**Hand-over note: patrol and temperature-screening robot**

I visited a specialist maker of security equipment that sells through dealers to stations, hospitals and shopping centres. They want a wheeled robot that patrols by itself, watches people and reads their temperature as they pass. Guards do this by hand now, standing close to everyone they check. Volume is 100 a year.

What it has to do:
- Read faces at up to 5 m, with the thermal camera at least 1.5 m above the floor. Thermal and ordinary pictures must stay aligned. The view must reach all round, and 60° up and down.
- Travel and go into a van no higher than 1,400 mm, whichever way the cameras point.
- Pass an 800 mm clear doorway and fit a lift with 1,000 mm of free length. Mass at most 110 kg.
- Patrol at 1.5 m/s. Stop from that speed within 0.8 m, also on platforms that fall 3°, and never drive over a platform edge.
- Cross 20 mm sills, and climb and hold on 10° ramps; it may go slowly there.
- Carry 5 kg of accessories on its deck.
- Run 8 hours on a charge at 200 W average, from a 48 V supply.
- Work outdoors at -10 to 40 °C, in sun and rain, IP45.

It must charge at docks the dealers already have: two contacts 68 mm apart, 206 mm above the floor. A dealer's technician must be able to change the battery alone, with hand tools and the robot on its wheels.

Works cost should stay under 16,000 dollars, so that dealers can list it near 35,000. The maker is a sheet-metal and machining shop. It has 5,000 dollars for tooling on the whole product, and two fitters to build it.

# The design

Two demands pull against each other: cameras at 1.5 m, and a machine no higher than 1.4 m that stops quickly. I budget 90 kg, but the weights of the pieces add up to about 100 kg, so I do the sums at 100 kg, or 105 kg with the deck load.

**Wheels for sills and hard stops**

Four driven wheels would need two more motors, reducers and drivers, and would scrub in every turn. I take two drive wheels in front and two casters behind. On a 20 mm sill, a 200 mm drive wheel meets the edge at a slope of 60/80 = 0.75, too steep for wet rubber. A 400 mm wheel meets it at 87/180 = 0.48. Each carries about 345 N, so it needs 345 x 0.087 = 30 N m to climb. The casters carry about 335 N together, and pushing them over takes 335 x 62/85 = 244 N, or 24 N m a wheel.

The 10° ramp asks 105 x 9.81 x sin 10° = 179 N, plus about 30 N of rolling drag, or 21 N m a wheel. A 400 W servo motor gives 1.27 x 40 x 0.9 = 45.7 N m through a 40:1 reducer rated 110 N m. At 3,000 rpm that is 1.57 m/s. The frame is 394 mm wide outside, and two motors of 150 mm with inline reducers don't fit end to end, so the reducers are right-angled and the motors stand upright. Each wheel runs on its own stub axle in two 6205 bearings. The outer one sees 345 x 68.5/41 = 576 N, and the reducer carries only torque.

Braking decides where the battery goes. I estimate the centre of mass at 152 mm behind the axle and 407 mm up, so the casters lift at 100 x 9.81 x 152/407, or about 366 N. I limit the drivers to 300 N. With 0.1 s to react, the robot stops in 0.54 m, or 0.63 m down 3°. With the 16 kg battery over the axle instead of 403 mm behind it, the casters would lift at about 210 N and the stop down 3° would take 0.91 m. So the battery lies in the tail, on an 8 mm plate that also carries the casters.

**Getting the cameras up**

A fixed pole tall enough for the cameras breaks the height limit. A folding one is blind while folded. A telescopic mast works at every height, and 540 mm of stroke lifts the tilt axis from 1,124 to 1,664 mm.

I could make the telescoping tubes carry the head, but then four long tubes need close fits. A bought guided column does that work. It is rated 500 N up, against about 160 N of moving weight. A person pushing the raised head with 100 N loads the column's mouth with 100 x 0.819 = 82 N m, against its rating of 150. That push also tips the robot forward: 100 x 1.664 = 166 N m against 100 x 9.81 x 0.152 = 149. So the bumper's steel arms run down into two feet under the nose, 50 mm above the floor, which clear the sills and pass the foot of a 10° ramp by 15 mm. They land at 15°, where the weight holds 981 x (0.073 + 0.205) = 273 N m against the push's 163, and it pulls the robot back when the person lets go. But the robot lands moving. A push that follows the head all the way down puts in 43 J and lifting the weight takes 29, which leaves 14 J, and about 12 could carry it over the feet. Losses in the landing are not counted, but on this sum the catch fails. The feet must reach further forward before release, and the catch is then to be tested.

The column's nut only pushes, so the mast comes down by its own weight and rests on whatever is under it. It may be a hand, so a switching ring on the collar must raise the mast again. The collar must be lower to make room for it, or the lowered sleeves would press it all the time. The second and third sleeves rest on the collar when they are down, so another seat for them has still to be worked out.

The four aluminium sleeves are then only covers, with 1.2 mm of play on phenolic rings. The widest is on top, so each sheds rain over the next. Two coiled leads run in the 15 mm gap between the column and the fixed sleeve.

**Holding the aim**

Both pods sit on one tilt shaft, which keeps the thermal and ordinary cameras pointing the same way. Servo actuators with strain-wave gears would hold the aim well, but a pair costs more than the works price can spare after the lidar and the thermal core. I use a stepper, belt, worm and 50-tooth bronze wheel, the same set for pan and tilt. Each gives 0.2 x 2 x 50 x 0.35 = 7 N m, and I rate it at 6. A 20 m/s gust on one pod makes about 5 N at 122 mm, or 0.6 N m. Backlash of 0.1 mm at a radius of 25 mm moves the aim by 20 mm at 5 m, which is small against a face.

The worm holds without power. If someone grabs the head, a slip hub lets go at 10 N m, which keeps the tooth force to 10/0.025 = 400 N. A slip ring lets the pan turn endlessly.

**A hundred a year, and almost no tooling**

Moulded covers would use up the tooling money several times over. The shell is 2 mm 5052 sheet, laser-cut, folded, welded and painted. The frame is sawn 30 x 3 mm 6061 tube, TIG welded in a jig. Welding pulls both out of true, so the shell passes the frame with 4 mm a side and its screws have oversize holes.

Round pieces are turned: 6061 for housings and sleeves, C45 for axles and worms, stainless steel for the two head shafts. The T-shaped head housing is the exception. Cut from solid, most of the block would become chips, so it is sand cast in A356 with walls of mostly 5 to 9 mm and then machined at its seats. Its pattern and core box, and the die for the pods' extruded 6063 tubes, are the main calls on the tooling money. Wheels, casters, column, motors, sensors, battery and computer are bought.

**Edges, people and power**

Ultrasonic sensors slow the robot to 0.15 m/s when something is within 1.2 m and stop it at 0.35 m, with a rubber safety edge as a backup. Floor sensors in the wheel arches look up to 0.82 m ahead of the axle, beyond the longest stop of 0.72 m. Two more watch behind the casters, and reversing is always at creep speed. A capacitor buffer keeps the drivers braking if the supply fails. Spring brakes then hold 2 x 1.3 x 40/0.2 = 520 N.

The battery holds 48 x 45 = 2,160 Wh, and the dock feeds a heater in it before each patrol. Drivers and converters stand on a plate that comes down from the belly; computer and main boards sit on a tray above them and the battery.

**Building and servicing it**

The frame comes first, then drives, casters, belly and column. The welded shell drops over them from above, followed by the tray. The battery slides in from the tail. Bumper, wheels and mast collar follow, then sleeves, camera ring and the bench-built head, and the deck lid and lidar last. To change the battery, the technician opens six door screws, pulls three plugs, undoes four screws from below and slides it out. The lid draws off backwards with the mast lowered but in place, because its notch round the mast collar is open in front.

**Check against the note**

- Camera height: met, 1,664 mm against 1,500.
- View: met, endless pan and 90° each way in tilt against 60°.
- Aligned pictures: not shown yet. The single shaft keeps the cameras parallel, but they stand 244 mm apart, so the pictures shift against each other with distance. A correction by measured distance has still to be worked out; drift after a knock is to be tested.
- Temperature at 5 m: to be tested.
- Travel height: met, 1,198 mm with the head level and 1,247 mm at the worst tilt, against 1,400.
- Doorway: met, 646 mm over the hub caps and 696 mm with both casters swung out, against 800.
- Length: met, 893 mm against 1,000.
- Mass: about 100 kg by addition, over my own budget but under 110; to be weighed.
- Speed: met by the gearing, with the mast down or raised. Raised, the robot takes 0.72 m to stop; arch sensors that saw only 0.7 m would hold it to 0.15 m/s, but these see 0.82 m, so the relay allows 1.5 m/s.
- Stop: 0.63 m at worst by calculation with the mast down. Raised, the casters lift at 100 x 9.81 x 152/487 = 306 N and the drivers may brake with only 260 N; with the deck load, 105 kg, that takes 0.15 + 105 x 1.5²/(2 x (260 - 54)) = 0.72 m down 3°, against 0.8. Both are to be tested.
- Platform edge: to be tested.
- Sills and ramps: met on torque, at most 30 N m against 45, and the brakes hold 520 N against 179. Grip in the wet is to be tested. With the mast raised, the computer takes every sill on its map at creep: at speed the edge pushes back with 0.48 x 690 = 331 N, and the casters lift at 306. A sill that is missing from the map would lift them, so a sensor that finds a 20 mm step in time must be added, and then tested.
- Deck load: included in the sums; the sag of the lid is to be tested.
- Running time: met on paper with a warm battery, 1,600 Wh out of 2,160 when new and out of 2,160 x 0.8 = 1,728 when aged, where the spare 8% rests on an assumed fade that the pack's maker has to confirm; at -10 °C to be tested. A 40 Ah pack would hold only 1,536 Wh once aged. Cold and age together would leave even 45 Ah with 2,160 x 0.64 = 1,382 Wh, hence the heater. Whether the case holds all that, and the pack stays warm for 8 hours, is still to be checked.
- IP45 and temperature range: to be tested.
- Dock: met, contacts 68 mm apart and 206 mm up.
- Battery change: met, though 16 kg is a fair lift for one person.
- Two fitters: not shown; the assembly hours for 100 a year are to be added up.
- Cost: not costed. Parts and hours must be priced against the 16,000 dollars before release. The folded shell, the shared worm drive and the bought column serve it.
- Tooling: not costed; it needs quotes to set against the 5,000 dollars. One casting pattern, one extrusion die and no moulds serve it.

The weak spots are my own trades. Above 3° the robot only creeps, and with the mast raised it stops there altogether, since it would tip forward at about 17°. It has no handles, which matters at this mass, so grips fixed to the frame have still to be designed. A hoist with a spreader takes it by four eyes on the frame's top bars, but only with the lid off, and with the battery in, or its weight would lie ahead of the eyes. The sheet edges come off the laser square, so the shop breaks them by hand before folding.

The model you see next doesn't have the collar's switching ring yet, and it can't be released without it.

design.py (build123d, millimetres) builds the pieces and their assembly, and ends with product, the parts list, where each made piece names the folder of its shop programs. Its other words: bodies: what moves as one, the first standing still; joins: how the copies of a body hold; joints: a tree, each at 0 in the pose drawn; stops: copies that meet at the end of a range; couples: gears, screws, belts and cables; followers: pushed along until they touch; rolls: how it runs on the floor; cables: drawn only; order: each copy with the way it comes from, and how far; show: about six seconds of the product at work; along: threaded on before the wire is fixed; carries: the load of its use; yearly: how many are made in a year; spec: the ratings, loads, sizes and flows of such a product; drives: what moves each axis; tools: tool points with their payload; unit: two parts of one bought reducer or screw. Part 1 of 6:

FILE: design.py
"""Wheeled patrol and fever-screening robot: two drive wheels, two casters, a telescopic mast and a twin-pod pan-tilt head.

+x is the robot's left, the nose points to -y, and the origin lies on the floor under the middle of the drive axle."""

from math import acos, asin, atan2, cos, degrees, hypot, pi, radians, sin, sqrt, tan

from build123d import *


X, Y, Z = Vector(1, 0, 0), Vector(0, 1, 0), Vector(0, 0, 1)
SIDES = (1, -1)  # left, right
CUT = Mode.SUBTRACT

# Metric fasteners
PITCH = {3: 0.5, 4: 0.7, 5: 0.8, 6: 1, 8: 1.25, 10: 1.5, 16: 2}
CLEAR = {3: 3.4, 4: 4.5, 5: 5.5, 6: 6.6, 8: 9, 10: 11}
HEAD_D = {3: 5.5, 4: 7, 5: 8.5, 6: 10, 8: 13}
HEX_KEY = {3: 2, 4: 2.5, 5: 3, 6: 4, 8: 6}
SUNK = 2.24  # ISO 10642 head, in diameters
RIVET_NUT = {5: (7, 10, 13.5), 8: (11, 14, 18.5)}  # countersunk: hole, head, length
CORD, GLAND, GLAND_W = 1.5, 1.15, 2  # O-rings are squeezed 23%
K5, H7 = 0.006, 0.015  # bearing seats: tight on the shaft, sliding in the housing
FOAM, FOAM_SET, GASKET, GASKET_SET = 3, 2, 2, 1.7  # flat seals, free and squeezed

# Wheels and casters
TYRE_D, TYRE_W, TRACK, RIM_D, BEAD_D, RIM_W = 400, 90, 550, 256, 232, 66
AXLE_Z = TYRE_D / 2
TREAD_BLOCKS, SPOKES, WHEEL_PCD, WHEEL_PILOT = 44, 8, 100, 50
CASTER_X, CASTER_Y, CASTER_D, CASTER_W, CASTER_H, TRAIL = 188, 420, 210, 60, 252, 55
CASTER_HOLES = (80, 105)
CASTER_TURN = (-20, -20)

# Shell
SKIN = 2
BODY_HALF, NOSE_HALF, WELL_X, FLANK_X = 290, 232, 203, 245
NOSE_Y, TOP_Y, WELL_Y, TAIL_Y, DECK_END = -245, -104, 258, 532, 578
CHIN_Z, BROW_Z, TOP_Z, DECK_Z, EAVE_Z = 208, 360, 486, 551, 535
SKIRT_Z, WELL_Z, FLANK_Z, CHIN_DROP = 453, 160, 228, 54
CORNER, TAIL_R, TAIL_HALF, VALANCE = 55, 18, 205, 43
SLOPE = (TOP_Z - BROW_Z) / (TOP_Y - NOSE_Y)
FLANK_Y = WELL_Y + FLANK_X - WELL_X
DECK_HALF, LID_FRONT, LID_PROW, LID_SWEEP, LID_RAKE, PROW_RAKE = 195, -66, 90, 0.45, 0.42, 0.58
TONGUE_HALF, TONGUE_Z, PROW_GAP = 88, DECK_Z - SKIN - FOAM_SET, 1.5
PLINTH_HALF, PLINTH_Y = 59, -230
LAMP_X, LAMP_Z, LAMP_D, LAMP_THREAD = 168, 268, 52, 40
SONAR_D, SONAR_PITCH, SCOOP_H, GROMMET_HOLE = 18, 26, 50, 10
SLOTS, SLOT_PITCH, SLOT_W, SLOT_L = 6, 45, 21, 50
HATCH_Y, HATCH_Z, HINGE_GAP, HATCH_LAP, LOCK_AT = (335, 488), (358, 440), 3.5, 7, (452, 404)
VENT_AT, VENT, VENT_PITCH, VENT_HOLE, FAN, FAN_HOLES = (192, 392), (110, 100), 8, 5, 80, 71.5
FILTER_T, MAT_T = 10, 7
VENT_COVER, VENT_COVER_HOLES = ((-91, 62), (-69, 55)), ((-84, 46), (-22, -62), (54, -62))  # from the middle of the vent
WINDOW_HALF, WINDOW_Z, DOOR_LAP = 168, (258, 394), 18  # for the battery
GAUGE_AT, GAUGE = (436, 404), (72, 42)
BUMPER_L, BUMPER_H, BUMPER_T, BUMPER_Y, BUMPER_Z, ARM_X, ARM_T = 520, 40, 25, -264, 124, 160, 4
EDGE_H, EDGE_CAP_H, EDGE_CAP_L = 22, 18, 8
FLOOR_SENSOR, FLOOR_FLANGE, FLOOR_HOLES = (22, 14, 12), (48, 20, 3), 38
ARCH_SENSOR_AT, ARCH_AIM, ARCH_SPLAY, ARCH_REACH, TAIL_SENSOR_X, TAIL_SENSOR_DROP = (-157, 388), 42, 16, 22, 150, 26
DOCK_W, DOCK_H, DOCK_T, DOCK_Z, CONTACT, CONTACT_X = 140, 40, 48, 206, (50, 24), 34
CONTACT_SLEEVE = (4.3, 8, DOCK_T - 2)

# Frame of 30 mm square tube
TUBE, TUBE_WALL, RAIL_X, PLATE = 30, 3, 182, 8
FRAME_Z, FRAME_TOP = 150, TOP_Z - SKIN
FRAME_X, INNER_X = RAIL_X + TUBE / 2, RAIL_X - TUBE / 2
POSTS_Y, TAIL_POST_Y, TOP_BARS_Y = (-85, 85, 250), 495, (-30, 110, 495)
TAIL_PLATE_Z, TAIL_PLATE_Y, TAIL_PLATE_HALF = CASTER_H + PLATE, (305, 525), 240
SHELL_SCREWS_Y, BELLY_X, MAST_BOLT_X, MOUNT_X, HORN_X, EYE_X = (20, 170, 320, 470), 130, 62, 125, 141, 157.5
BATTERY, BATTERY_Y, BATTERY_HOLES, BATTERY_PLUGS = (320, 200, 128), 403, (180, 140), ((148, 100), (96, 100), (-96, 100))
CHARGE_FUSE_AT = (66, 100)
POWER_PLATE_T, SILL_SCREW_Y, NOSE_FLOOR_Y, PANEL_Y = 4, 120, -185, (358, 392, 426, 460)
GUARD_Z, GUARD_L = 186, 18
DECK_OPENING, DAM = ((84, -48), (84, -5), (INNER_X - 2, -5), (INNER_X - 2, 515)), 6
TRAY_Z, TRAY_T, TRAY_HALF, TRAY_Y, MOUNT_H = 403, 3, 150, (130, 475), 12

# Wheel drive, measured outward from the drive plate's outer face
HOUSING_D, HOUSING_FLANGE, HOUSING_PILOT, HOUSING_PCD, REDUCER_PCD = 128, 10, 70, 106, 100
WHEEL_BEARING, WHEEL_BEARINGS_AT, WHEEL_SEAL = (25, 52, 15), (2, 43), (35, 52, 7)
HUB_FACE, HUB_END, AXLE_STUB, AXLE_REACH = 85, 93, 20, 44
AXLE_KEY_SIZE, HUB_KEY_SIZE, HUB_KEYWAY = (6, 6, 28), (8, 7, 22), 15.8
MOTOR_AT, MOTOR_FACE, MOTOR_L, MOTOR_PCD = -112, 72, 150, 70
SHEATH_STOP, SHEATH_STOP_T, ADJUSTER_L, ADJUSTER_HEAD = 26, 6, 16, 10

# Mast
MAST_Y, STROKE, STAGES = 48, 540, 3
COLLAR_D, COLLAR_H, COLLAR_PCD, WIPER_T = 141, 48, 132, 3
SLEEVE_D, SLEEVE_WALL = (148, 128, 113, 98), 2
SLEEVE_Z, SLEEVE_TOP, MAST_FOOT_Z = DECK_Z + COLLAR_H + WIPER_T, 824, FRAME_TOP + PLATE
BUSH_H, GUIDE_H, SLIDE_PLAY, BOND, FUNNEL_H, LIFT_CONE_H = 22, 18, 1.2, 0.3, 11, 15
FOOT_HALF, FOOT_FLANGE, FOOT_SPIGOT, FOOT_HOLES, FOOT_SLIT, LEAD_WAY, COIL_R = 52, 12, 14, 84, 4, 14, 39.5
STAGE = SLEEVE_TOP - GUIDE_H - BUSH_H - SLEEVE_Z  # what one sleeve can travel on the next: 2 more than its share of the stroke
LIFT_PIN_Z, LIFT_TOP, LIFT_TUBE, LIFT_ROD, LIFT_FLATS, LIFT_MOTOR_Y, LUG_X = 128, 845, 64, 54, 50, -51, 9.6
HAT_D, HAT_BORE, HAT_Z, HAT_T, HAT_PILOT, HAT_PCD, HAT_TURN, HAT_HOLE = 102, 94, 856, 8, 22, 38, 67.5, 14
RING_D, RING_FLAT, RING_BORE, RING_LIP, RING_PCD, PORTS = 160, 77.5, 142, 116, 129, 8
TAPER_Z, RING_Z, LENS_Z, FLARE_Z, SQUARE_Z, FLANGE_Z = 800, 834, 871, 911, 937, 963
SQUARE, SQUARE_R, HEAD_BOLTS, PORT_THREAD = 165, 12, 130, 24
CAMERA_HOLE, CAMERA_PIN, CAMERA_L, MICROPHONE_L, NUT_FLAT = 24.25, (2, 2.5, 14.8), 20, 12, (54, 17, 10)

# Head
PAN = 85
FOOT_T, BASE_D, BASE_TOP, SKIRT_D, SKIRT_BOTTOM = 6, 145, 1014, 154, 1008
NECK_D, BARREL_D, BARREL_HALF, TILT_Z, CAST_WALL = 144, 148, 74, 1124, 5
FLOOR_D, FLOOR_Z, FLOOR_T, FLOOR_PCD, THROAT = 138, 1020, 7, 127, 116
PAN_BEARING, PAN_SEAL, TILT_BEARING, TILT_SEAL, WORM_BEARING = (40, 62, 12), (47, 62, 6), (20, 37, 9), (20, 32, 6), (6, 19, 6)
COVER_D, COVER_T, COVER_PILOT, COVER_PCD, TILT_SHOULDER, END_FLOAT = 106, 4, 80, 92, 58, 0.1
SHAFT_FLAT, SHAFT_SLOT = 6.75, (8, 30, -32)
STOP_PIN, STOP_R, STOP_X, STOP_SEAT, TILT_STOP = (6, 28), 31, 53, 7, 93
BASE_SLOT, POCKET_PCD, HOME_TURN, BOARD_BRACKET_Y, DOWEL_SEAT = 1, 104, 28, 29, 7.5
HOME_DISC, HOME_SEAT = (10, 5), 2.5
POD_X, POD_D, POD_W, POD_FRONT, POD_BACK, POD_END, POD_SPIGOT = 122, 102, 82, 90, 105, 6, 12
BEZEL_T, POD_GLAND, POD_PLUG, SLIP_RING_FLANGE = POD_END + POD_SPIGOT, 2.5, 32, 44.5
POD_STOCK, POD_LEAD, POD_SCREW_IN = 0.5, 0.8, 8.5
POD_BORE, POD_INNER_W, WINDOW_D, WINDOW_W, APERTURE, WIPER_Z = 96, 72, 88, 70, 44, -36
WIPER_NOSE, WIPER_SEAL, WIPER_HOLES = (8, 12), (3, 8, 4), 25
SHADE_T, SHADE_SCREWS_Y, SHADE_TIP = 1.2, (-22, 56), 108

# Worm drive, the same in pan and tilt
TEETH, WORM_D, WORM_L, LEAD, CENTRES, WHEEL_FACE, WHEEL_BORE = 50, 14, 22, 3.15, 32.1, 10, 34
SLIP_BORE, SLIP_D, SLIP_ENDS, SLIP_NUT_H, SLIP_SCREW_Z = 25, 45, (-9, 19), 7, 15.5
HELIX = degrees(atan2(LEAD, pi * WORM_D))
CHEEK_IN, CHEEK_OUT, BRACKET_TOP, BRACKET_BACK, BELT_CENTRES = 25, 33, 15, 27, 37.5
BRACKET_FOOT = TILT_Z - CENTRES - FLOOR_Z - FLOOR_T
STEPPER, STEPPER_L, STEPPER_HOLES, MOTOR_PILOT, PULLEY_TEETH, BELT_SLOT = 42, 38, 31, 22.1, (20, 40), 1
CLIP_X, PULLEY_X, WORM_END = CHEEK_OUT + 1.5, CHEEK_OUT + 2.5, CHEEK_OUT + 16
PAN_WHEEL_Z, WORM_SEAT = FLANGE_Z - BRACKET_TOP, WORM_BEARING[1] - 0.01

# Lidar and deck fittings
LIDAR_Y, POST_D, POST_WALL, POST_TOP, POST_FOOT, POST_PCD = -162, 82, 3, 650, 110, 97
LIDAR_D, LIDAR_H, LIDAR_Z, SEAT_D, SEAT_TOP = 103, 72, 668, 110, 685
CAP_Z, BRIM_Z, CAP_TOP, BRIM_D, BRIM_PCD, PUCK_D = 724, 746, 767, 190, 120, 84
CAP_RING, CAP_PCD = (80, 112, 1.2), 102
STOP_AT, ANTENNA_AT, ANTENNA_H, WHIPS_AT, WHIP_H = (121, 20), (143, 307), 555, ((-72, 414), (-36, 410), (52, 412)), 175
BEACON, BEACON_X, BEACON_Y, BEACON_PAD = (154, 98, 32), 103, 484, 3
GLAND_AT, GLAND_D, GLAND_H = (8, 398), 40, 14

# Bought electrical units: length, width, height, and the middle and turn of each copy
UNITS = {
    "Servo driver": ((130, 36, 95), [(82, 122, FRAME_Z, 0), (-82, 122, FRAME_Z, 180)]),
    "Converter 24 V": ((130, 34, 70), [(-82, 163, FRAME_Z, 180)]),
    "Converter 12 V": ((130, 34, 70), [(82, 163, FRAME_Z, 0)]),
    "Contactor": ((50, 44, 60), [(10, 208, FRAME_Z, 0)]),
    "Amplifier": ((66, 44, 26), [(112, 208, FRAME_Z, 0)]),
    "Safety relay": ((90, 44, 70), [(-102, 208, FRAME_Z, 0)]),
    "Computer": ((220, 140, 58), [(0, 400, TRAY_Z, 0)]),
    "Ethernet switch": ((100, 64, 28), [(-87, 284, TRAY_Z, 0)]),
    "Router": ((100, 64, 28), [(87, 284, TRAY_Z, 0)]),
    "Fuse block": ((80, 24, 30), [(136, 400, TRAY_Z, 90)]),
    "Supply buffer": ((64, 24, 80), [(-136, 361, TRAY_Z, 90)]),
    "Slope switch": ((36, 24, 24), [(-136, 436, TRAY_Z, 90)]),
    "Loudspeaker": ((110, 56, 70), [(-30, -146, FRAME_Z, 0)]),
}
ON_PLATE = ("Servo driver", "Converter 24 V", "Converter 12 V", "Contactor", "Amplifier", "Safety relay")
ON_TRAY = ("Computer", "Ethernet switch", "Router", "Fuse block", "Supply buffer", "Slope switch")
EAR_T, SPACER_H, BOARD_T, SERVER_D, SERVER_H, CABLE_SLOT = 3, 6, 1.6, 60, 20, (0, 280, 40, 80)
BOARDS = {"Power board": (112, 96), "Motion board": (132, 96), "Head board": (56, 72)}
FUSE_HOLDERS, FUSE_PEG_D = {"drives": (-18, -6), "24 V": (-45.5, -6), "12 V": (6.5, -6), "socket": (21, 20), "dock": (41, 20)}, 2.4
SOCKETS = {
    "Power board": {"battery": (-22, 38), "drives": (-22, -38), "24 V": (-48, -24), "12 V": (4, -24), "gauge": (-49, 26), "charge": (32, -30), "socket": (19, 39), "dock": (39, 39), "sense": (21, -41)},
    "Motion board": {"lift": (-42, -41), "mast": (-18, -41), "lamps": (-2, -41), "nose sonars": (14, -41), "fans": (30, -41), "supply": (58, 12), "safety": (58, -18),
                     "beacons": (-40, 41), "tail sonars": (-4, 41), "computer": (16, 41), "drives": (38, 41)},
    "Head board": {"supply": (-9.5, -31), "onward": (9.5, -31), "stepper": (23, 13), "encoder": (23.5, -21), "home": (-23.5, -21),
                   "left pod": (-12, 32), "right pod": (0, 32), "wiper": (12, 32), "video": (-23.5, 19)},
}


# ---------------------------------------------------------------- features

def at(point, way=Z, across=None):
    """A place whose z points along way."""
    way = Vector(way).normalized()
    return Plane(point, x_dir=across or (Y if abs(way.X) > 0.9 else X - way * way.X), z_dir=way).location


def way_of(place):
    return Plane(place).z_dir


def within(frame, places):
    return [frame * place for place in places]


def seen_from(frame, places):
    return within(frame.inverse(), places)


def sunk(places, depth):
    return [place * Pos(0, 0, -depth) for place in places]


def circle_of(pcd, count, z, start=0, way=Z):
    return [Rot(0, 0, start + 360 * k / count) * at((pcd / 2, 0, z), way) for k in range(count)]


def corners_of(width, length, z, way=Z):
    return [at((i * width / 2, j * length / 2, z), way) for i in SIDES for j in SIDES]


def round_about(d, count, z, start=0):
    return [Rot(0, 0, start + 360 * k / count) * at((d / 2, 0, z), X) for k in range(count)]


def outline(points, plane=Plane.XY):
    """A sketch through corners (u, v). A third number chamfers that corner, or rounds it if negative."""
    area = sum(a[0] * b[1] - a[1] * b[0] for a, b in zip(points, points[1:] + points[:1]))
    with BuildSketch(plane) as sketch:
        Polygon(*[p[:2] for p in points[:: 1 if area > 0 else -1]], align=None)
        for u, v, size in (p for p in points if len(p) > 2):
            corner = sketch.vertices().sort_by_distance((u, v, 0))[0]
            chamfer(corner, size) if size > 0 else fillet(corner, -size)
    return sketch.sketch


def spin(profile, place=Location(), mode=Mode.ADD):
    """Revolves a profile (radius, height) about the z of a place."""
    revolve(outline(profile, Plane(place * Plane.XZ.location)), Axis(place.position, way_of(place)), mode=mode)


def prism(points, plane, depth, mode=Mode.ADD):
    extrude(outline(points, plane), depth, dir=plane.z_dir, mode=mode)


def pad(width, length, height, place=Location(), r=0, mode=Mode.ADD):
    """A rectangle with round corners, raised from a place (sunk, if the height is negative)."""
    with BuildSketch(Plane(place)) as sketch:
        if 2 * r == min(width, length):
            SlotOverall(max(width, length), 2 * r, rotation=90 * (length > width))
        else:
            RectangleRounded(width, length, r) if r else Rectangle(width, length)
    extrude(sketch.sketch, height, dir=way_of(place), mode=mode)


def block(xs, ys, zs, r=0, mode=Mode.ADD):
    pad(abs(xs[1] - xs[0]), abs(ys[1] - ys[0]), zs[1] - zs[0], Pos(sum(xs) / 2, sum(ys) / 2, zs[0]), r, mode)


def boss(d, z0, z1, places=(Location(),), mode=Mode.ADD):
    with Locations(*[place * Pos(0, 0, (z0 + z1) / 2) for place in places]):
        Cylinder(d / 2, abs(z1 - z0), mode=mode)


def hexagon(flats, z0, z1, place=Location(), mode=Mode.ADD):
    with BuildSketch(Plane(place * Pos(0, 0, z0))) as sketch:
        RegularPolygon(flats / 2, 6, major_radius=False)
    extrude(sketch.sketch, z1 - z0, dir=way_of(place), mode=mode)


def drill(d, places, depth, under=0):
    """Holes along -z of each place, from under to under + depth."""
    boss(d, 1 - under, -under - depth, places, CUT)


def tap(d, places, depth, under=0):
    """Blind threads, each over its core hole and drill point."""
    core, floor = (d - PITCH[d]) / 2, -under - depth - 3 * PITCH[d]
    for place in places:
        spin([(0, 1 - under), (d / 2, 1 - under), (d / 2, -under - depth), (core, -under - depth), (core, floor), (0, floor - core * 0.6)], place, CUT)


def blind(d, places, depth, under=0):
    """Blind holes, each with its drill point."""
    for place in places:
        spin([(0, 1 - under), (d / 2, 1 - under), (d / 2, -under - depth), (0, -under - depth - 0.3 * d)], place, CUT)


def countersink(d, places, depth, over=1):
    rim, bore = SUNK * d / 2, CLEAR[d] / 2
    for place in places:
        spin([(0, over), (rim + over, over), (bore, bore - rim), (bore, -depth), (0, -depth)], place, CUT)


def rivet_seats(d, places):
    """Holes in one wall of a tube for countersunk rivet nuts."""
    hole, head, _ = RIVET_NUT[d]
    for place in places:
        spin([(0, 1), (head / 2 + 1, 1), (hole / 2, (hole - head) / 2), (hole / 2, -TUBE_WALL - 1), (0, -TUBE_WALL - 1)], place, CUT)


def ring(bore, outside, height, z=0, lead=0):
    edge = (lead,) if lead else ()
    spin([(bore / 2, z, *edge), (outside / 2, z, *edge), (outside / 2, z + height, *edge), (bore / 2, z + height, *edge)])


def fold(outward, thickness, *facets):
    """Folded sheet. Each facet is (corners on the outer face, the facet that it is bent from, inside radius).

    Its first two corners lie on the bend; a fourth number rounds a corner. Facets that meet without a bend are set back for a weld, and bends that meet are relieved."""
    rims, planes, cuts, bends = [], [], [[] for _ in facets], []
    for k, (corners, parent, *radius) in enumerate(facets):
        rim = [Vector(c[:3]) for c in corners]
        normal = sum((a.cross(b) for a, b in zip(rim, rim[1:] + rim[:1])), Vector()).normalized()
        if parent is None:
            normal *= 1 if normal.dot(outward) > 0 else -1
        else:
            along, before = (rim[1] - rim[0]).normalized(), planes[parent].z_dir
            onward, off = normal.cross(along), along.cross(before)
            off *= -1 if outline_of(rims[parent]).is_inside((rim[0] + rim[1]) / 2 + off) else 1
            normal = off.cross(before).cross(onward)
            angle, convex, r = acos(before.dot(normal)), onward.dot(before) < 0, (radius or [thickness])[0]
            back = (r + thickness * convex) * tan(angle / 2)
            cuts[parent].append((rim[0], rim[1], -off, back, thickness))
            cuts[k].append((rim[0], rim[1], onward, back, 20 * back))
            bends.append((parent, k, rim[0], along, off, onward, back, angle, -r - thickness if convex else r))
        rims.append(rim)
        planes.append(Plane(rim[0], z_dir=normal))
    for k, rim in enumerate(rims):
        for j in range(k):
            shared = [p for p in rim if any((p - q).length < 0.01 for q in rims[j])]
            if len(shared) == 2 and facets[k][1] != j:
                angle = acos(planes[k].z_dir.dot(planes[j].z_dir))
                for i, back in [(k, thickness + 0.2)] if angle > 1.5 else [(i, thickness * tan(angle / 2) + 0.2) for i in (j, k)]:
                    inward = planes[i].z_dir.cross(shared[1] - shared[0]).normalized()
                    inward *= 1 if outline_of(rims[i]).is_inside((shared[0] + shared[1]) / 2 + inward) else -1
                    cuts[i].append((*shared, inward, back, 2 * back))
    faces = []
    for (corners, *_), plane, strips in zip(facets, planes, cuts):
        face = outline([(*tuple(plane.to_local_coords(Vector(c[:3])))[:2], *(-r for r in c[3:])) for c in corners], plane).face()
        for a, b, inward, back, past in strips:
            more = (b - a).normalized() * past
            face = face.cut(outline_of([a - more - inward, b + more - inward, b + more + inward * back, a - more + inward * back])).faces().sort_by(SortBy.AREA)[-1]
        faces.append(face)
    solids = [Solid.extrude(face, -plane.z_dir * thickness) for face, plane in zip(faces, planes)]
    for parent, k, start, along, off, onward, back, angle, reach in bends:
        spans = [[(Vector(v) - start).dot(along) for v in faces[i].vertices() if abs((Vector(v) - start).dot(way) - back) < 0.001] for i, way in ((parent, -off), (k, onward))]
        reliefs = [1.5 * any((corner - p).length < 0.01 for other in bends if other[1] != k for p in rims[other[1]][:2]) for corner in rims[k][:2]]
        a, b = (start - off * back + along * s for s in (max(map(min, spans)) + reliefs[0], min(map(max, spans)) - reliefs[1]))
        down = -planes[parent].z_dir * thickness
        solids.append(Solid.revolve(outline_of([a, b, b + down, a + down]), degrees(angle), Axis(a + planes[parent].z_dir * reach, off.cross(onward))))
    add(solids)


def outline_of(corners):
    return Face(Wire.make_polygon(corners))


def both_sides(half):
    """The corners of a symmetric facet, from those of its left half."""
    return half + [(-c[0], *c[1:]) for c in half[::-1]]


def on_side(side, corners):
    return [(side * c[0], *c[1:]) for c in corners]


def mirrored(part):
    with BuildPart() as other:
        add(part)
        mirror(about=Plane.YZ, mode=Mode.REPLACE)
    return other.part


# ---------------------------------------------------------------- where things sit

# Wheel drives: z runs outward along the axle, y up
DRIVES = [at((s * FRAME_X, 0, AXLE_Z), X * s, Y * s) for s in SIDES]
WHEELS = [drive * Pos(0, 0, TRACK / 2 - FRAME_X) for drive in DRIVES]
MOTOR = at((0, MOTOR_FACE, MOTOR_AT), Y)
BRAKE_LEVER = Pos(0, -46, MOTOR_L - 30)
ADJUSTER = BRAKE_LEVER * at((0, 0, -SHEATH_STOP), -Z)
HOUSING_SCREWS = circle_of(HOUSING_PCD, 4, HOUSING_FLANGE)
REDUCER_SCREWS = circle_of(REDUCER_PCD, 4, HOUSING_FLANGE, 45)
MOTOR_SCREWS = circle_of(MOTOR_PCD, 4, 7, 45)
WHEEL_BOLTS = circle_of(WHEEL_PCD, 4, HUB_FACE + SKIN + 8, 22.5)
AXLE_KEY, HUB_KEY = at((0, AXLE_STUB / 2 - 3.5, -26), Y), at((0, WHEEL_BEARING[0] / 2 - 4, 78), Y)
CASTERS = [Pos(s * CASTER_X, CASTER_Y, CASTER_H) for s in SIDES]
FORKS = [caster * Rot(0, 0, turn) for caster, turn in zip(CASTERS, CASTER_TURN)]
CASTER_AXLE = at((0, TRAIL, CASTER_D / 2 - CASTER_H), X)
CASTER_BOLTS = [caster * hole for caster in CASTERS for hole in corners_of(*CASTER_HOLES, PLATE)]

# Frame
TOP_RAIL_Y = (POSTS_Y[0] - TUBE / 2, TAIL_POST_Y + TUBE / 2)
SHELL_SCREWS = [Pos(s * RAIL_X, y, TOP_Z) for s in SIDES for y in SHELL_SCREWS_Y]
BELLY_SCREWS = [at((s * BELLY_X, y, FRAME_Z - SKIN), -Z) for y in POSTS_Y[:2] for s in SIDES]
POWER_PLATE_SCREWS = [at((s * x, y, FRAME_Z - POWER_PLATE_T), -Z) for x, y in ((RAIL_X, SILL_SCREW_Y), (BELLY_X, POSTS_Y[2])) for s in SIDES]
BATTERY_PLACE = Pos(0, BATTERY_Y, TAIL_PLATE_Z)
BATTERY_SCREWS = corners_of(*BATTERY_HOLES, -PLATE, -Z)
BATTERY_SOCKETS = [at((x, BATTERY[1] / 2, z), Y) for x, z in BATTERY_PLUGS]
DOCK_GROMMETS = [at((s * CONTACT_X, POSTS_Y[2] + TUBE / 2 + SKIN, CASTER_H - 16), Y) for s in SIDES]
MAST_BOLTS = [Pos(s * MAST_BOLT_X, y, MAST_FOOT_Z) for y in TOP_BARS_Y[:2] for s in SIDES]
TRAY_MOUNTS = [Pos(s * MOUNT_X, y, FRAME_TOP) for y in TOP_BARS_Y[1:] for s in SIDES]
TRAY_SCREWS = [mount * Pos(0, 0, MOUNT_H + TRAY_T) for mount in TRAY_MOUNTS]
PANEL_Z = sum(HATCH_Z) / 2
PANEL_PARTS = BRAKE_KNOB, RESET_BUTTON, CHARGE_SOCKET, MAIN_SWITCH = [at((FRAME_X, y, PANEL_Z), X) for y in PANEL_Y]
UNIT_PLACES = {name: [Pos(x, y, z) * Rot(0, 0, turn) for x, y, z, turn in copies] for name, (_, copies) in UNITS.items()}


def ears(name):
    return [Pos(s * (UNITS[name][0][0] / 2 + 6), 0, EAR_T) for s in SIDES]


def unit_screws(*names):
    return [place * ear for name in names for place in UNIT_PLACES[name] for ear in ears(name)]


def board_holes(name, z=BOARD_T):
    return corners_of(BOARDS[name][0] - 9, BOARDS[name][1] - 9, z)


POWER_BOARD, MOTION_BOARD = Pos(86, 186, TRAY_Z + SPACER_H), Pos(-78, 186, TRAY_Z + SPACER_H)
VENTS = [at((WELL_X - SKIN, *VENT_AT), X), at((85, -140.5, FRAME_Z), -Z)]
FANS = [VENTS[0] * Pos(0, 0, -FILTER_T), VENTS[1]]
FILTERS = [FANS[0], VENTS[1] * at((0, 0, SKIN + FILTER_T), -Z)]
FAN_SCREWS = corners_of(FAN_HOLES, FAN_HOLES, SKIN + FILTER_T)
VENT_SCREWS = [VENTS[0] * Pos(u, v, 2 * SKIN) for u, v in VENT_COVER_HOLES]

# Shell fittings
CHIN = at((0, NOSE_Y + CHIN_DROP / 2, CHIN_Z - CHIN_DROP / 2), (0, -1, -1))
SLOTS_X = [(k - (SLOTS - 1) / 2) * SLOT_PITCH for k in range(SLOTS)]
NOSE_FLOOR_Z = FRAME_Z + 52
GUARD_SONARS = [at((s * SLOTS_X[-1], NOSE_FLOOR_Y - SKIN, GUARD_Z), -Y) for s in SIDES]
DROP_SENSORS = [at((s * SLOTS_X[-2], CHIN.position.Y, NOSE_FLOOR_Z), -Z) for s in SIDES]
SENSOR_BRACKETS = [at((s * WELL_X, *ARCH_SENSOR_AT), -Z.rotate(Axis.X, -ARCH_AIM), Y.rotate(Axis.X, -ARCH_AIM) * s) for s in SIDES]
SENSOR_SHELF = Rot(-ARCH_SPLAY, 0, 0)
SENSOR_SEAT = SENSOR_SHELF * Pos(0, ARCH_REACH, SKIN)
ARCH_SENSORS = [bracket * SENSOR_SEAT for bracket in SENSOR_BRACKETS]
TAIL_SENSORS = [at((s * TAIL_SENSOR_X, DECK_END - TAIL_SENSOR_DROP, TOP_Z - TAIL_SENSOR_DROP), (0, 1, -1)) for s in SIDES]
SENSOR_SCREWS = [Pos(s * FLOOR_HOLES / 2, 0, FLOOR_FLANGE[2]) for s in SIDES]
SENSOR_LEADS = [place.position for place in sunk(ARCH_SENSORS + TAIL_SENSORS, FLOOR_SENSOR[2] + 8)]
ARCH_GROMMETS = {s: at((s * WELL_X, bend.Y, bend.Z), X * s) for s, bend in zip(SIDES, SENSOR_LEADS)}
TAIL_GROMMETS = [at((bend.X, TAIL_Y, bend.Z), Y) for bend in SENSOR_LEADS[2:]]
SPEAKER_HOLES = at((UNIT_PLACES["Loudspeaker"][0].position.X, NOSE_FLOOR_Y, FRAME_Z + 27), Y)
DOOR_Y, DOOR_Z = TAIL_Y + GASKET_SET + SKIN, sum(WINDOW_Z) / 2
DOOR, DOOR_SIZE = at((0, DOOR_Y, DOOR_Z), Y), (2 * (WINDOW_HALF + DOOR_LAP), WINDOW_Z[1] - WINDOW_Z[0] + 2 * DOOR_LAP)
DOOR_SCREWS = [DOOR * Pos(i * (DOOR_SIZE[0] - DOOR_LAP) / 2, s * (DOOR_SIZE[1] - DOOR_LAP) / 2, 0) for i in (1, 0, -1) for s in SIDES]
ARM_SCREWS = [CHIN * Pos(s * HORN_X, v, ARM_T) for s in SIDES for v in (-1, -21)]
BUMPER_SCREWS = [at((s * (ARM_X + 17), BUMPER_Y + ARM_T, BUMPER_Z + dz), Y) for s in SIDES for dz in (-8, 8)]
HEADLAMPS = [at((s * LAMP_X, NOSE_Y, LAMP_Z), -Y) for s in SIDES]
NOSE_SONARS = [at((s * (96 + k * SONAR_PITCH), NOSE_Y, 274), -Y) for s in SIDES for k in (0, 1)]
SHOULDER_SONARS = [at((s * BODY_HALF, -130 + k * SONAR_PITCH, 438), X * s) for s in SIDES for k in (0, 1)]
FLANK_SONARS = {s: [at((s * FLANK_X, y, 333 - k * SONAR_PITCH), X * s) for k in (0, 1)] for s, y in zip(SIDES, (474, 360))}
TAIL_SONARS = [at((s * (124 + k * SONAR_PITCH), DOOR_Y, 278), Y) for s in SIDES for k in (0, 1)]
SONARS = SHOULDER_SONARS + FLANK_SONARS[1] + FLANK_SONARS[-1] + TAIL_SONARS
WALL_GROMMETS = {s: at((s * WELL_X, -130, 430), X * s) for s in SIDES}
EDGE_LEAD_X = -100
BELLY_GROMMET, BUMPER_GROMMET = Pos(EDGE_LEAD_X, -172, FRAME_Z), at((EDGE_LEAD_X, BUMPER_Y, BUMPER_Z), Y)
HINGE = Pos(FLANK_X + 1, HATCH_Y[0], PANEL_Z)
LOCK = at((FLANK_X, *LOCK_AT), X)
GAUGE_PLACE = at((-FLANK_X, *GAUGE_AT), -X)
DOCK = at((0, TAIL_Y, DOCK_Z), Y)
DOCK_SCREWS = [DOCK * at((s * (DOCK_W / 2 - 12), 0, -SKIN), -Z) for s in SIDES]
CONTACTS = [Pos(s * CONTACT_X, 0, DOCK_T + 2) for s in SIDES]
LID_BRACKETS = [at((s * (BODY_HALF - SKIN), 132, TOP_Z), Z, Y * -s) for s in SIDES] + [at((0, DECK_END - SKIN, TOP_Z), Z, X)]
BRACKET_HOLES = [at((s * 11, SKIN, 17), Y) for s in SIDES]
LID_SCREWS = [bracket * hole for bracket in LID_BRACKETS for hole in BRACKET_HOLES]
PROW_SCREWS = [Pos(s * 74, LID_FRONT - 8, TOP_Z + SKIN) for s in SIDES]
BEACONS = [Pos(s * BEACON_X, BEACON_Y, DECK_Z) for s in SIDES]
BEACON_HOLES = [at((s * 50, 0, -SKIN), -Z) for s in SIDES]
WHIPS = [Pos(x, y, DECK_Z) for x, y in WHIPS_AT]
STOP_BUTTON, ANTENNA, AERIAL_GLAND = (Pos(x, y, DECK_Z) for x, y in (STOP_AT, ANTENNA_AT, GLAND_AT))

# Lidar, mast and head pieces are drawn about their upright axis, at their height above the floor
LIDAR, MAST = Pos(0, LIDAR_Y, 0), Pos(0, MAST_Y, 0)
HEAD = MAST * Rot(0, 0, PAN)
POST_SCREWS = circle_of(POST_PCD, 4, TOP_Z + 4, 45)
POST_GROMMET = at((0, POST_D / 2, POST_TOP - 32), Y)
SEAT_SCREWS = round_about(POST_D, 3, POST_TOP - 6, -50)
STRUT_SCREWS = [at((0, SEAT_D / 2 + 3, z), Y) for z in (POST_TOP + 9, BRIM_Z - 11)]
BRIM_SCREWS = circle_of(BRIM_PCD, 4, BRIM_Z, 45, -Z)
CAP_SCREWS = circle_of(CAP_PCD, 4, CAP_TOP, 45)
COLLAR_HOLES = circle_of(COLLAR_PCD, 4, TONGUE_Z - SKIN, 0, -Z)
FOOT_SCREWS = corners_of(FOOT_HOLES, FOOT_HOLES, MAST_FOOT_Z + FOOT_FLANGE)
PINCH_SCREW = at((19, FOOT_HALF + 5, MAST_FOOT_Z + FOOT_FLANGE / 2), X)
SLEEVE_SCREWS = round_about(SLEEVE_D[-1], 2, MAST_FOOT_Z + FOOT_FLANGE + FOOT_SPIGOT / 2, 20)
HAT_SCREWS = circle_of(HAT_PCD, 4, HAT_Z, 22.5)
HAT_HOLES = circle_of(2 * COIL_R, 2, HAT_Z, HAT_TURN)
SERVER_SCREWS = circle_of(SERVER_D + 12, 2, HAT_Z + EAR_T, -22.5)
RING_SCREWS = circle_of(RING_PCD, 4, RING_Z + 6, 22.5)
CAMERA_PORTS, SENSOR_PORTS = (round_about(2 * RING_FLAT, PORTS // 2, LENS_Z, start) for start in (45, 0))
CAMERA_KEY = Pos(0, -CAMERA_PIN[2], 0)
MAST_SWITCH = Rot(0, 0, 45) * at((LIFT_TUBE / 2, 0, FRAME_Z + 50), X)
HEAD_SCREWS = corners_of(HEAD_BOLTS, HEAD_BOLTS, FLANGE_Z + FOOT_T)
HEAD_DOWELS = [Pos(s * 74, s * -42, FLANGE_Z) for s in SIDES]
BASE_SCREWS = circle_of(132, 4, FLANGE_Z, 0, -Z)
BASE_POCKETS = [place for start in (HOME_TURN, 90 - HOME_TURN) for place in circle_of(POCKET_PCD, 4, FLANGE_Z + FOOT_T, start, -Z)]
HOME_SWITCH, HOME_MAGNET = (circle_of(POCKET_PCD, 1, z, HOME_TURN, -Z)[0] for z in (FLANGE_Z, FLOOR_Z))
BOARD_BRACKET_SCREWS = [Pos(s * 16, BOARD_BRACKET_Y + 15, FLANGE_Z + FOOT_T) for s in SIDES]
SPINDLE_SCREWS = circle_of(60, 4, FLOOR_Z - 5, 45, -Z)
SLIP_RING_SCREWS = circle_of(35, 3, FLOOR_Z + 2.5, 0)
FLOOR_SCREWS = circle_of(FLOOR_PCD, 4, FLOOR_Z, 45, -Z)
TILT = at((0, 0, TILT_Z), X)
COVERS = [at((s * BARREL_HALF, 0, TILT_Z), X * s) for s in SIDES]
COVER_SCREWS = circle_of(COVER_PCD, 4, COVER_T, 45)
STOP_TURN = TILT_STOP + degrees(asin(STOP_PIN[0] / STOP_R))
STOP_HOLES = [Rot(0, 0, 90 + s * STOP_TURN) * at((STOP_R, 0, -6), -Z) for s in SIDES]
STOP_FINGER = at((0, SLIP_BORE / 2, STOP_X), Y)
BREATHER = Pos(0, 0, TILT_Z) * Rot(-12, 0, 0) * at((0, -BARREL_D / 2, 0), -Y)
PODS = [HEAD * Pos(s * POD_X, 0, TILT_Z) for s in SIDES]
POD_SCREWS = [at((0, y, s * (POD_D / 2 - 0.4)), Z * s) for y in (-POD_FRONT + POD_END + POD_SCREW_IN, POD_BACK - POD_END - POD_SCREW_IN) for s in SIDES]
SHADE_SCREWS = [at((POD_W / 2 + SHADE_T, y, 0), X) for y in SHADE_SCREWS_Y]
BEZEL_BACK = -POD_FRONT + BEZEL_T
POD_GLANDS_Y = (POD_END - POD_FRONT + POD_GLAND + GLAND_W / 2, POD_BACK - POD_END - POD_GLAND - GLAND_W / 2)
COVER_GLAND_Z = -2.7
SLED_Z = 28
SLED_SCREWS = [at((s * 10, BEZEL_BACK + SKIN, 38), Y) for s in SIDES]
CAMERA_SCREWS = [Pos(0, y, SLED_Z + SKIN) for y in (-52, -28)]
WINDOW = at((0, -POD_FRONT, 0), -Y)
WIPER_AXIS = at((0, BEZEL_BACK, WIPER_Z), -Y)
WIPER_SCREWS = [at((s * WIPER_HOLES / 2, 0, -SKIN), -Z) for s in SIDES]
WIPER_PARK, WIPER_SWEEP = 154, 108

# Worm drives, pan and tilt: x along the worm, the motor under it
WORM_DRIVES = [MAST * Pos(0, -CENTRES, PAN_WHEEL_Z), HEAD * Pos(0, 0, TILT_Z - CENTRES) * Rot(0, 0, -90)]
WORMS = [WORM_DRIVES[0] * at((0, 0, 0), X, Y) * Rot(0, 0, -TEETH * PAN), WORM_DRIVES[1] * at((0, 0, 0), X, Z)]
WORM_WHEELS = [HEAD * at((0, 0, PAN_WHEEL_Z), Z, Y), HEAD * at((0, 0, TILT_Z), X, Z)]
HUB_SET_SCREW = at((SLIP_BORE / 2 - 1 + 6, 0, SLIP_SCREW_Z), X)
STEPPER_PLACE = at((CHEEK_IN, 0, -BELT_CENTRES), X)
STEPPER_SCREWS = corners_of(STEPPER_HOLES, STEPPER_HOLES, CHEEK_OUT - CHEEK_IN)
WORM_BEARINGS = [at((s * (CHEEK_OUT - 4.5), 0, 0), X * s) for s in SIDES]
PULLEYS = [at((PULLEY_X, 0, -BELT_CENTRES), X), at((PULLEY_X, 0, 0), X)]
ENCODER = at((-CHEEK_OUT, 0, 0), -X, Y)
ENCODER_SCREWS = [Pos(s * 15.5, 5, 3) for s in SIDES]
TOP_SCREWS = corners_of(CHEEK_IN + CHEEK_OUT, 24, BRACKET_TOP + FOOT_T)
STAND_SCREWS = corners_of(CHEEK_IN + CHEEK_OUT, 16, -BRACKET_FOOT - FLOOR_T, -Z)
HEAD_BOARD = at((0, -BRACKET_BACK - SPACER_H, -25), -Y)
RING_BOARD = at((0, BOARD_BRACKET_Y + TRAY_T + SPACER_H, FLANGE_Z - 9 - BOARDS["Head board"][1] / 2), Y)
AERIAL_HOLE = Rot(0, 0, 20) * at((0, SEAT_D / 2, LIDAR_Z + LIDAR_H + 3), Y)


# ---------------------------------------------------------------- frame

def square_tube(length):
    """A length of frame tube along z, with a vent for welding."""
    pad(TUBE, TUBE, length)
    pad(TUBE - 2 * TUBE_WALL, TUBE - 2 * TUBE_WALL, length, mode=CUT)
    drill(3.5, [at((-TUBE / 2, 0, length / 2), -X)], TUBE_WALL + 1)


def make_strut(length):
    with BuildPart() as strut:
        square_tube(length)
    return strut.part


def make_post():
    return make_strut(FRAME_TOP - TUBE - FRAME_Z)


def make_tail_post():
    return make_strut(FRAME_TOP - 2 * TUBE - TAIL_PLATE_Z)


def make_sill():
    with BuildPart() as sill:
        square_tube(POSTS_Y[2] - POSTS_Y[1] - TUBE)
        rivet_seats(5, [at((-TUBE / 2, 0, SILL_SCREW_Y - POSTS_Y[1] - TUBE / 2), -X)])
    return sill.part


def make_tail_rail():
    return make_strut(TOP_RAIL_Y[1] - POSTS_Y[2] - TUBE / 2)


def make_top_rail():
    with BuildPart() as rail:
        square_tube(TOP_RAIL_Y[1] - TOP_RAIL_Y[0])
        rivet_seats(5, [at((TUBE / 2, 0, y - TOP_RAIL_Y[0]), X) for y in SHELL_SCREWS_Y])
    return rail.part


def make_low_bar():
    with BuildPart() as bar:
        square_tube(2 * INNER_X)
        rivet_seats(5, [at((-TUBE / 2, 0, INNER_X + s * BELLY_X), -X) for s in SIDES])
    return bar.part


def make_top_bar():
    with BuildPart() as bar:
        square_tube(2 * INNER_X)
        rivet_seats(5, [at((TUBE / 2, 0, INNER_X + s * MOUNT_X), X) for s in SIDES])
        rivet_seats(8, [at((TUBE / 2, 0, INNER_X + s * MAST_BOLT_X), X) for s in SIDES])
    return bar.part


def make_drive_plate():
    with BuildPart() as plate:
        pad(POSTS_Y[1] - POSTS_Y[0] - TUBE, 140, -PLATE)
        drill(HOUSING_PILOT, [Location()], PLATE)
        drill(8, HOUSING_SCREWS, PLATE, HOUSING_FLANGE)
        drill(CLEAR[6], REDUCER_SCREWS, PLATE, HOUSING_FLANGE)
    return plate.part


def make_tail_plate():
    """Carries the casters and the battery, which slides over the sunk heads of the caster bolts."""
    with BuildPart() as plate:
        block((-TAIL_PLATE_HALF, TAIL_PLATE_HALF), TAIL_PLATE_Y, (CASTER_H, TAIL_PLATE_Z), TAIL_R - SKIN)
        countersink(8, CASTER_BOLTS, PLATE)
        drill(CLEAR[6], within(BATTERY_PLACE, BATTERY_SCREWS), PLATE)
    return plate.part


def make_horn():
    """Carries the chin and a bumper arm on its mitred end."""
    face = NOSE_Y + CHIN_Z + SKIN * 2 ** 0.5
    with BuildPart() as horn:
        prism([(TOP_RAIL_Y[0], FRAME_Z + 2), (TOP_RAIL_Y[0], NOSE_FLOOR_Z), (face - NOSE_FLOOR_Z, NOSE_FLOOR_Z), (face - FRAME_Z - 2, FRAME_Z + 2)], Plane.YZ.offset(-10), 20)
        tap(5, seen_from(Pos(HORN_X, 0, 0), ARM_SCREWS[:2]), 12, ARM_T + SKIN)
    return horn.part


def make_lift_lug():
    reach = POSTS_Y[1] + TUBE / 2
    with BuildPart() as lug:
        prism([(-reach, FRAME_Z), (reach, FRAME_Z), (reach, FRAME_Z - 16), (MAST_Y + 18, LIFT_PIN_Z - 16, -10), (MAST_Y - 18, LIFT_PIN_Z - 16, -10), (-reach, FRAME_Z - 16)], Plane.YZ, PLATE)
        drill(8.2, [at((PLATE, MAST_Y, LIFT_PIN_Z), X)], PLATE)
    return lug.part


def make_lifting_eye():
    """Stands up in the deck's opening, where a hoist's shackle reaches it with the lid off."""
    with BuildPart() as eye:
        prism([(-14, 0), (14, 0), (14, 40, -12), (-14, 40, -12)], Plane.YZ.offset(-3), 6)
        drill(14, [at((3, 0, 26), X)], 6)
    return eye.part


def make_service_panel():
    with BuildPart() as panel:
        block((FRAME_X - 3, FRAME_X), (POSTS_Y[2] + TUBE / 2, TAIL_POST_Y - TUBE / 2), (PANEL_Z - 30, PANEL_Z + 30))
        drill(22.5, PANEL_PARTS, 3)
    return panel.part

def make_power_plate():
    """Draws the heat off the drivers and converters; four screws let it down with them, while the robot stands on its wheels."""
    with BuildPart() as plate:
        block((-FRAME_X, FRAME_X), (POSTS_Y[1] + TUBE / 2 + 2, POSTS_Y[2] + TUBE / 2 - 4), (FRAME_Z - POWER_PLATE_T, FRAME_Z), 6)
        drill(CLEAR[6], POWER_PLATE_SCREWS, POWER_PLATE_T)
        drill(5.4, unit_screws(*ON_PLATE), POWER_PLATE_T, EAR_T)
    return plate.part


def make_nose_floor():
    """Shuts the body behind the chin's slots; its small holes let the loudspeaker out, and its sensors look through the slots."""
    x, y, top = FRAME_X - 1, NOSE_FLOOR_Y, NOSE_FLOOR_Z + SKIN
    spans = [(x, HORN_X + 10.5), (HORN_X - 10.5, 10.5 - HORN_X), (-HORN_X - 10.5, -x)]
    with BuildPart() as floor:
        fold(Z, SKIN, (both_sides([(x, NOSE_Y + 11, top, 4), (x, y, top)]), None), *[([(a, y, top), (b, y, top), (b, y, FRAME_Z + 1), (a, y, FRAME_Z + 1)], 0) for a, b in spans])
        drill(4, [SPEAKER_HOLES * Pos(i * VENT_PITCH, (j - 1.5) * VENT_PITCH, 0) for i in range(-4, 5) for j in range(4)], SKIN)
        drill(SONAR_D + 0.4, GUARD_SONARS + DROP_SENSORS, SKIN)
    return floor.part


def vent(place, inside, screw_hole=CLEAR[4]):
    """A staggered field of holes over a filter, and the fan's screw holes."""
    field = [place * Pos((i + j % 2 / 2) * VENT_PITCH, j * VENT_PITCH * 0.9, SKIN) for i in range(-8, 8) for j in range(-7, 8) if inside((i + j % 2 / 2) * VENT_PITCH, j * VENT_PITCH * 0.9)]
    screws = sunk(within(place, FAN_SCREWS), FILTER_T)
    drill(VENT_HOLE, [hole for hole in field if all((hole.position - screw.position).length > VENT_PITCH + (screw_hole - CLEAR[4]) / 2 for screw in screws)], SKIN)
    drill(screw_hole, screws, SKIN)


def make_belly_plate():
    """Two slots pass the lift lugs and widen under the bars for their weld beads."""
    x, z, end = FRAME_X - 1, FRAME_Z - SKIN, POSTS_Y[1] + TUBE / 2
    lip = [(x, NOSE_FLOOR_Y + 2, z), (x, TOP_RAIL_Y[0] - 4, z), (x, TOP_RAIL_Y[0] - 4, WELL_Z + 4), (x, NOSE_FLOOR_Y + 2, WELL_Z + 4)]
    with BuildPart() as plate:
        fold(-Z, SKIN, (both_sides([(x, NOSE_FLOOR_Y - 4, z), (x, end, z, 6)]), None), (lip, 0), (on_side(-1, lip), 0))
        for drive in DRIVES:
            pad(3 * PLATE, POSTS_Y[1] - POSTS_Y[0] - TUBE + 2, -SKIN, Pos(drive.position.X, 0, FRAME_Z), 2, CUT)
        for s in SIDES:
            pad(PLATE + 2.4, 2 * end + 12, SKIN, Pos(s * (LUG_X + PLATE / 2), 4, z), 2, CUT)
            for y in POSTS_Y[:2]:
                pad(PLATE + 10, TUBE + 4 * (y > 0), SKIN, Pos(s * (LUG_X + PLATE / 2), y + 2 * (y > 0), z), 2, CUT)
        block((-LUG_X, LUG_X), (MAST_Y - 13, end + 10), (z, FRAME_Z), mode=CUT)
        drill(CLEAR[6], BELLY_SCREWS, SKIN)
        drill(5.4, unit_screws("Loudspeaker"), SKIN, EAR_T)
        vent(VENTS[1], lambda u, v: hypot(u, v) < FAN / 2 - 5)
        drill(GROMMET_HOLE, [BELLY_GROMMET], SKIN)
    return plate.part


def make_splash_guard():
    """Shuts the drivers' bay off from the casters."""
    x, y, z, wide = WELL_X + 1, POSTS_Y[2] + TUBE / 2, CASTER_H, TAIL_PLATE_HALF - 1
    with BuildPart() as guard:
        fold(Z, SKIN, (both_sides([(x, y, z), (x + 2, y + 5, z), (wide, y + 3 + wide - x, z), (wide, TAIL_PLATE_Y[0] + 16, z)]), None),
             (both_sides([(x, y, z)]) + both_sides([(x, y, FRAME_Z + TUBE / 2, 6)])[::-1], 0))
        drill(GROMMET_HOLE, DOCK_GROMMETS, SKIN)
    return guard.part


def make_electronics_tray():
    z, top = TRAY_Z - TRAY_T, FRAME_TOP + MOUNT_H
    facets = [(both_sides([(TRAY_HALF, TRAY_Y[0], z), (TRAY_HALF, TRAY_Y[1], z)]), None)]
    for y, end in zip(TRAY_Y, (TOP_BARS_Y[1] - 12, TOP_BARS_Y[2] + 12)):
        for s in SIDES:
            a, b = s * (2 * MOUNT_X - TRAY_HALF), s * TRAY_HALF
            facets.append(([(a, y, z), (b, y, z), (b, y, top), (a, y, top)], 0))
            facets.append(([(a, y, top), (b, y, top), (b, end, top, 5), (a, end, top, 5)], len(facets) - 1))
    with BuildPart() as tray:
        fold(-Z, TRAY_T, *facets)
        drill(CLEAR[5], TRAY_SCREWS, TRAY_T)
        drill(5.4, unit_screws(*ON_TRAY), TRAY_T, EAR_T)
        pad(*CABLE_SLOT[2:], -TRAY_T, Pos(*CABLE_SLOT[:2], TRAY_Z), 6, CUT)
        drill(3, within(POWER_BOARD, board_holes("Power board", -SPACER_H)) + within(MOTION_BOARD, board_holes("Motion board", -SPACER_H)), TRAY_T)
    return tray.part


def make_board(name, pegs=()):
    with BuildPart() as board:
        pad(*BOARDS[name], BOARD_T)
        drill(3.2, board_holes(name), BOARD_T)
        if pegs:
            drill(FUSE_PEG_D, [Pos(x, y, BOARD_T) for x, y in pegs], BOARD_T)
    return board.part


def make_power_board():
    return make_board("Power board", FUSE_HOLDERS.values())


def make_motion_board():
    return make_board("Motion board")


def make_head_board():
    return make_board("Head board")


# ---------------------------------------------------------------- wheel drive

def make_bearing_housing():
    """Seats for two 6205 bearings and the lip seal."""
    seat, (near, far), width = (WHEEL_BEARING[1] + H7) / 2, WHEEL_BEARINGS_AT, WHEEL_BEARING[2]
    pilot, end = HOUSING_PILOT / 2 - 0.02, far + width + WHEEL_SEAL[2]
    with BuildPart() as housing:
        spin([(seat, -4, 0.5), (pilot, -4, 0.5), (pilot, 0), (HOUSING_D / 2, 0, 0.5), (HOUSING_D / 2, HOUSING_FLANGE, 0.5), (35, HOUSING_FLANGE, -3), (35, end, 1),
              (seat, end, 0.5), (seat, far), (seat - 3, far), (seat - 3, near + width), (seat, near + width)])
        drill(CLEAR[8], HOUSING_SCREWS, HOUSING_FLANGE)
        drill(CLEAR[6], REDUCER_SCREWS, HOUSING_FLANGE)
    return housing.part


def make_stub_axle():
    """DIN 6885 keyways: 6 wide for the reducer, 8 for the hub. The end is threaded M16."""
    r, near, stub = (WHEEL_BEARING[0] + K5) / 2, WHEEL_BEARINGS_AT[0], AXLE_STUB / 2 - 0.01
    with BuildPart() as axle:
        spin([(0, -AXLE_REACH), (stub, -AXLE_REACH, 1), (stub, near - 5), (16, near - 5, 0.5), (16, near, 0.5), (r, near), (r, HUB_END - 1, 0.5), (8, HUB_END - 1),
              (8, HUB_END + 2), (6.5, HUB_END + 2), (6.5, HUB_END + 5), (8, HUB_END + 5), (8, HUB_END + 26, 1.3), (1.73, HUB_END + 26), (0, HUB_END + 23)])
        for (width, height, length), place in ((AXLE_KEY_SIZE, AXLE_KEY), (HUB_KEY_SIZE, HUB_KEY)):
            pad(width, length, height, place, width / 2, CUT)
    return axle.part


def make_bearing_spacer():
    with BuildPart() as spacer:
        ring(WHEEL_BEARING[0] + 0.2, 32, WHEEL_BEARINGS_AT[1] - WHEEL_BEARINGS_AT[0] - WHEEL_BEARING[2], lead=0.3)
    return spacer.part


def make_wheel_hub():
    """Takes the rim on a 50 mm pilot and four M10 on a circle of 100."""
    bore, nose, pilot = WHEEL_BEARING[0] / 2 + 0.02, WHEEL_BEARINGS_AT[1] + WHEEL_BEARING[2], WHEEL_PILOT / 2 - 0.05
    with BuildPart() as hub:
        spin([(bore, nose, 0.5), (WHEEL_SEAL[0] / 2, nose, 0.8), (WHEEL_SEAL[0] / 2, nose + 9), (24, nose + 9, 1), (24, HUB_FACE - 10, -2), (61, HUB_FACE - 10, 0.5), (61, HUB_FACE, 0.5),
              (pilot, HUB_FACE), (pilot, HUB_END, 1), (bore, HUB_END, 0.5)])
        block([s * HUB_KEY_SIZE[0] / 2 for s in SIDES], (0, HUB_KEYWAY), (nose, HUB_END), mode=CUT)
        drill(10, WHEEL_BOLTS, 10, SKIN + 8)
    return hub.part


def make_wheel_disc():
    """The dark splash shield behind the spokes, clamped between hub and rim."""
    with BuildPart() as disc:
        ring(WHEEL_PILOT + 0.4, BEAD_D - 12, SKIN, HUB_FACE)
        drill(CLEAR[10], WHEEL_BOLTS, SKIN, 8)
        drill(16, circle_of(180, 4, HUB_FACE + SKIN, 67.5), SKIN)
    return disc.part
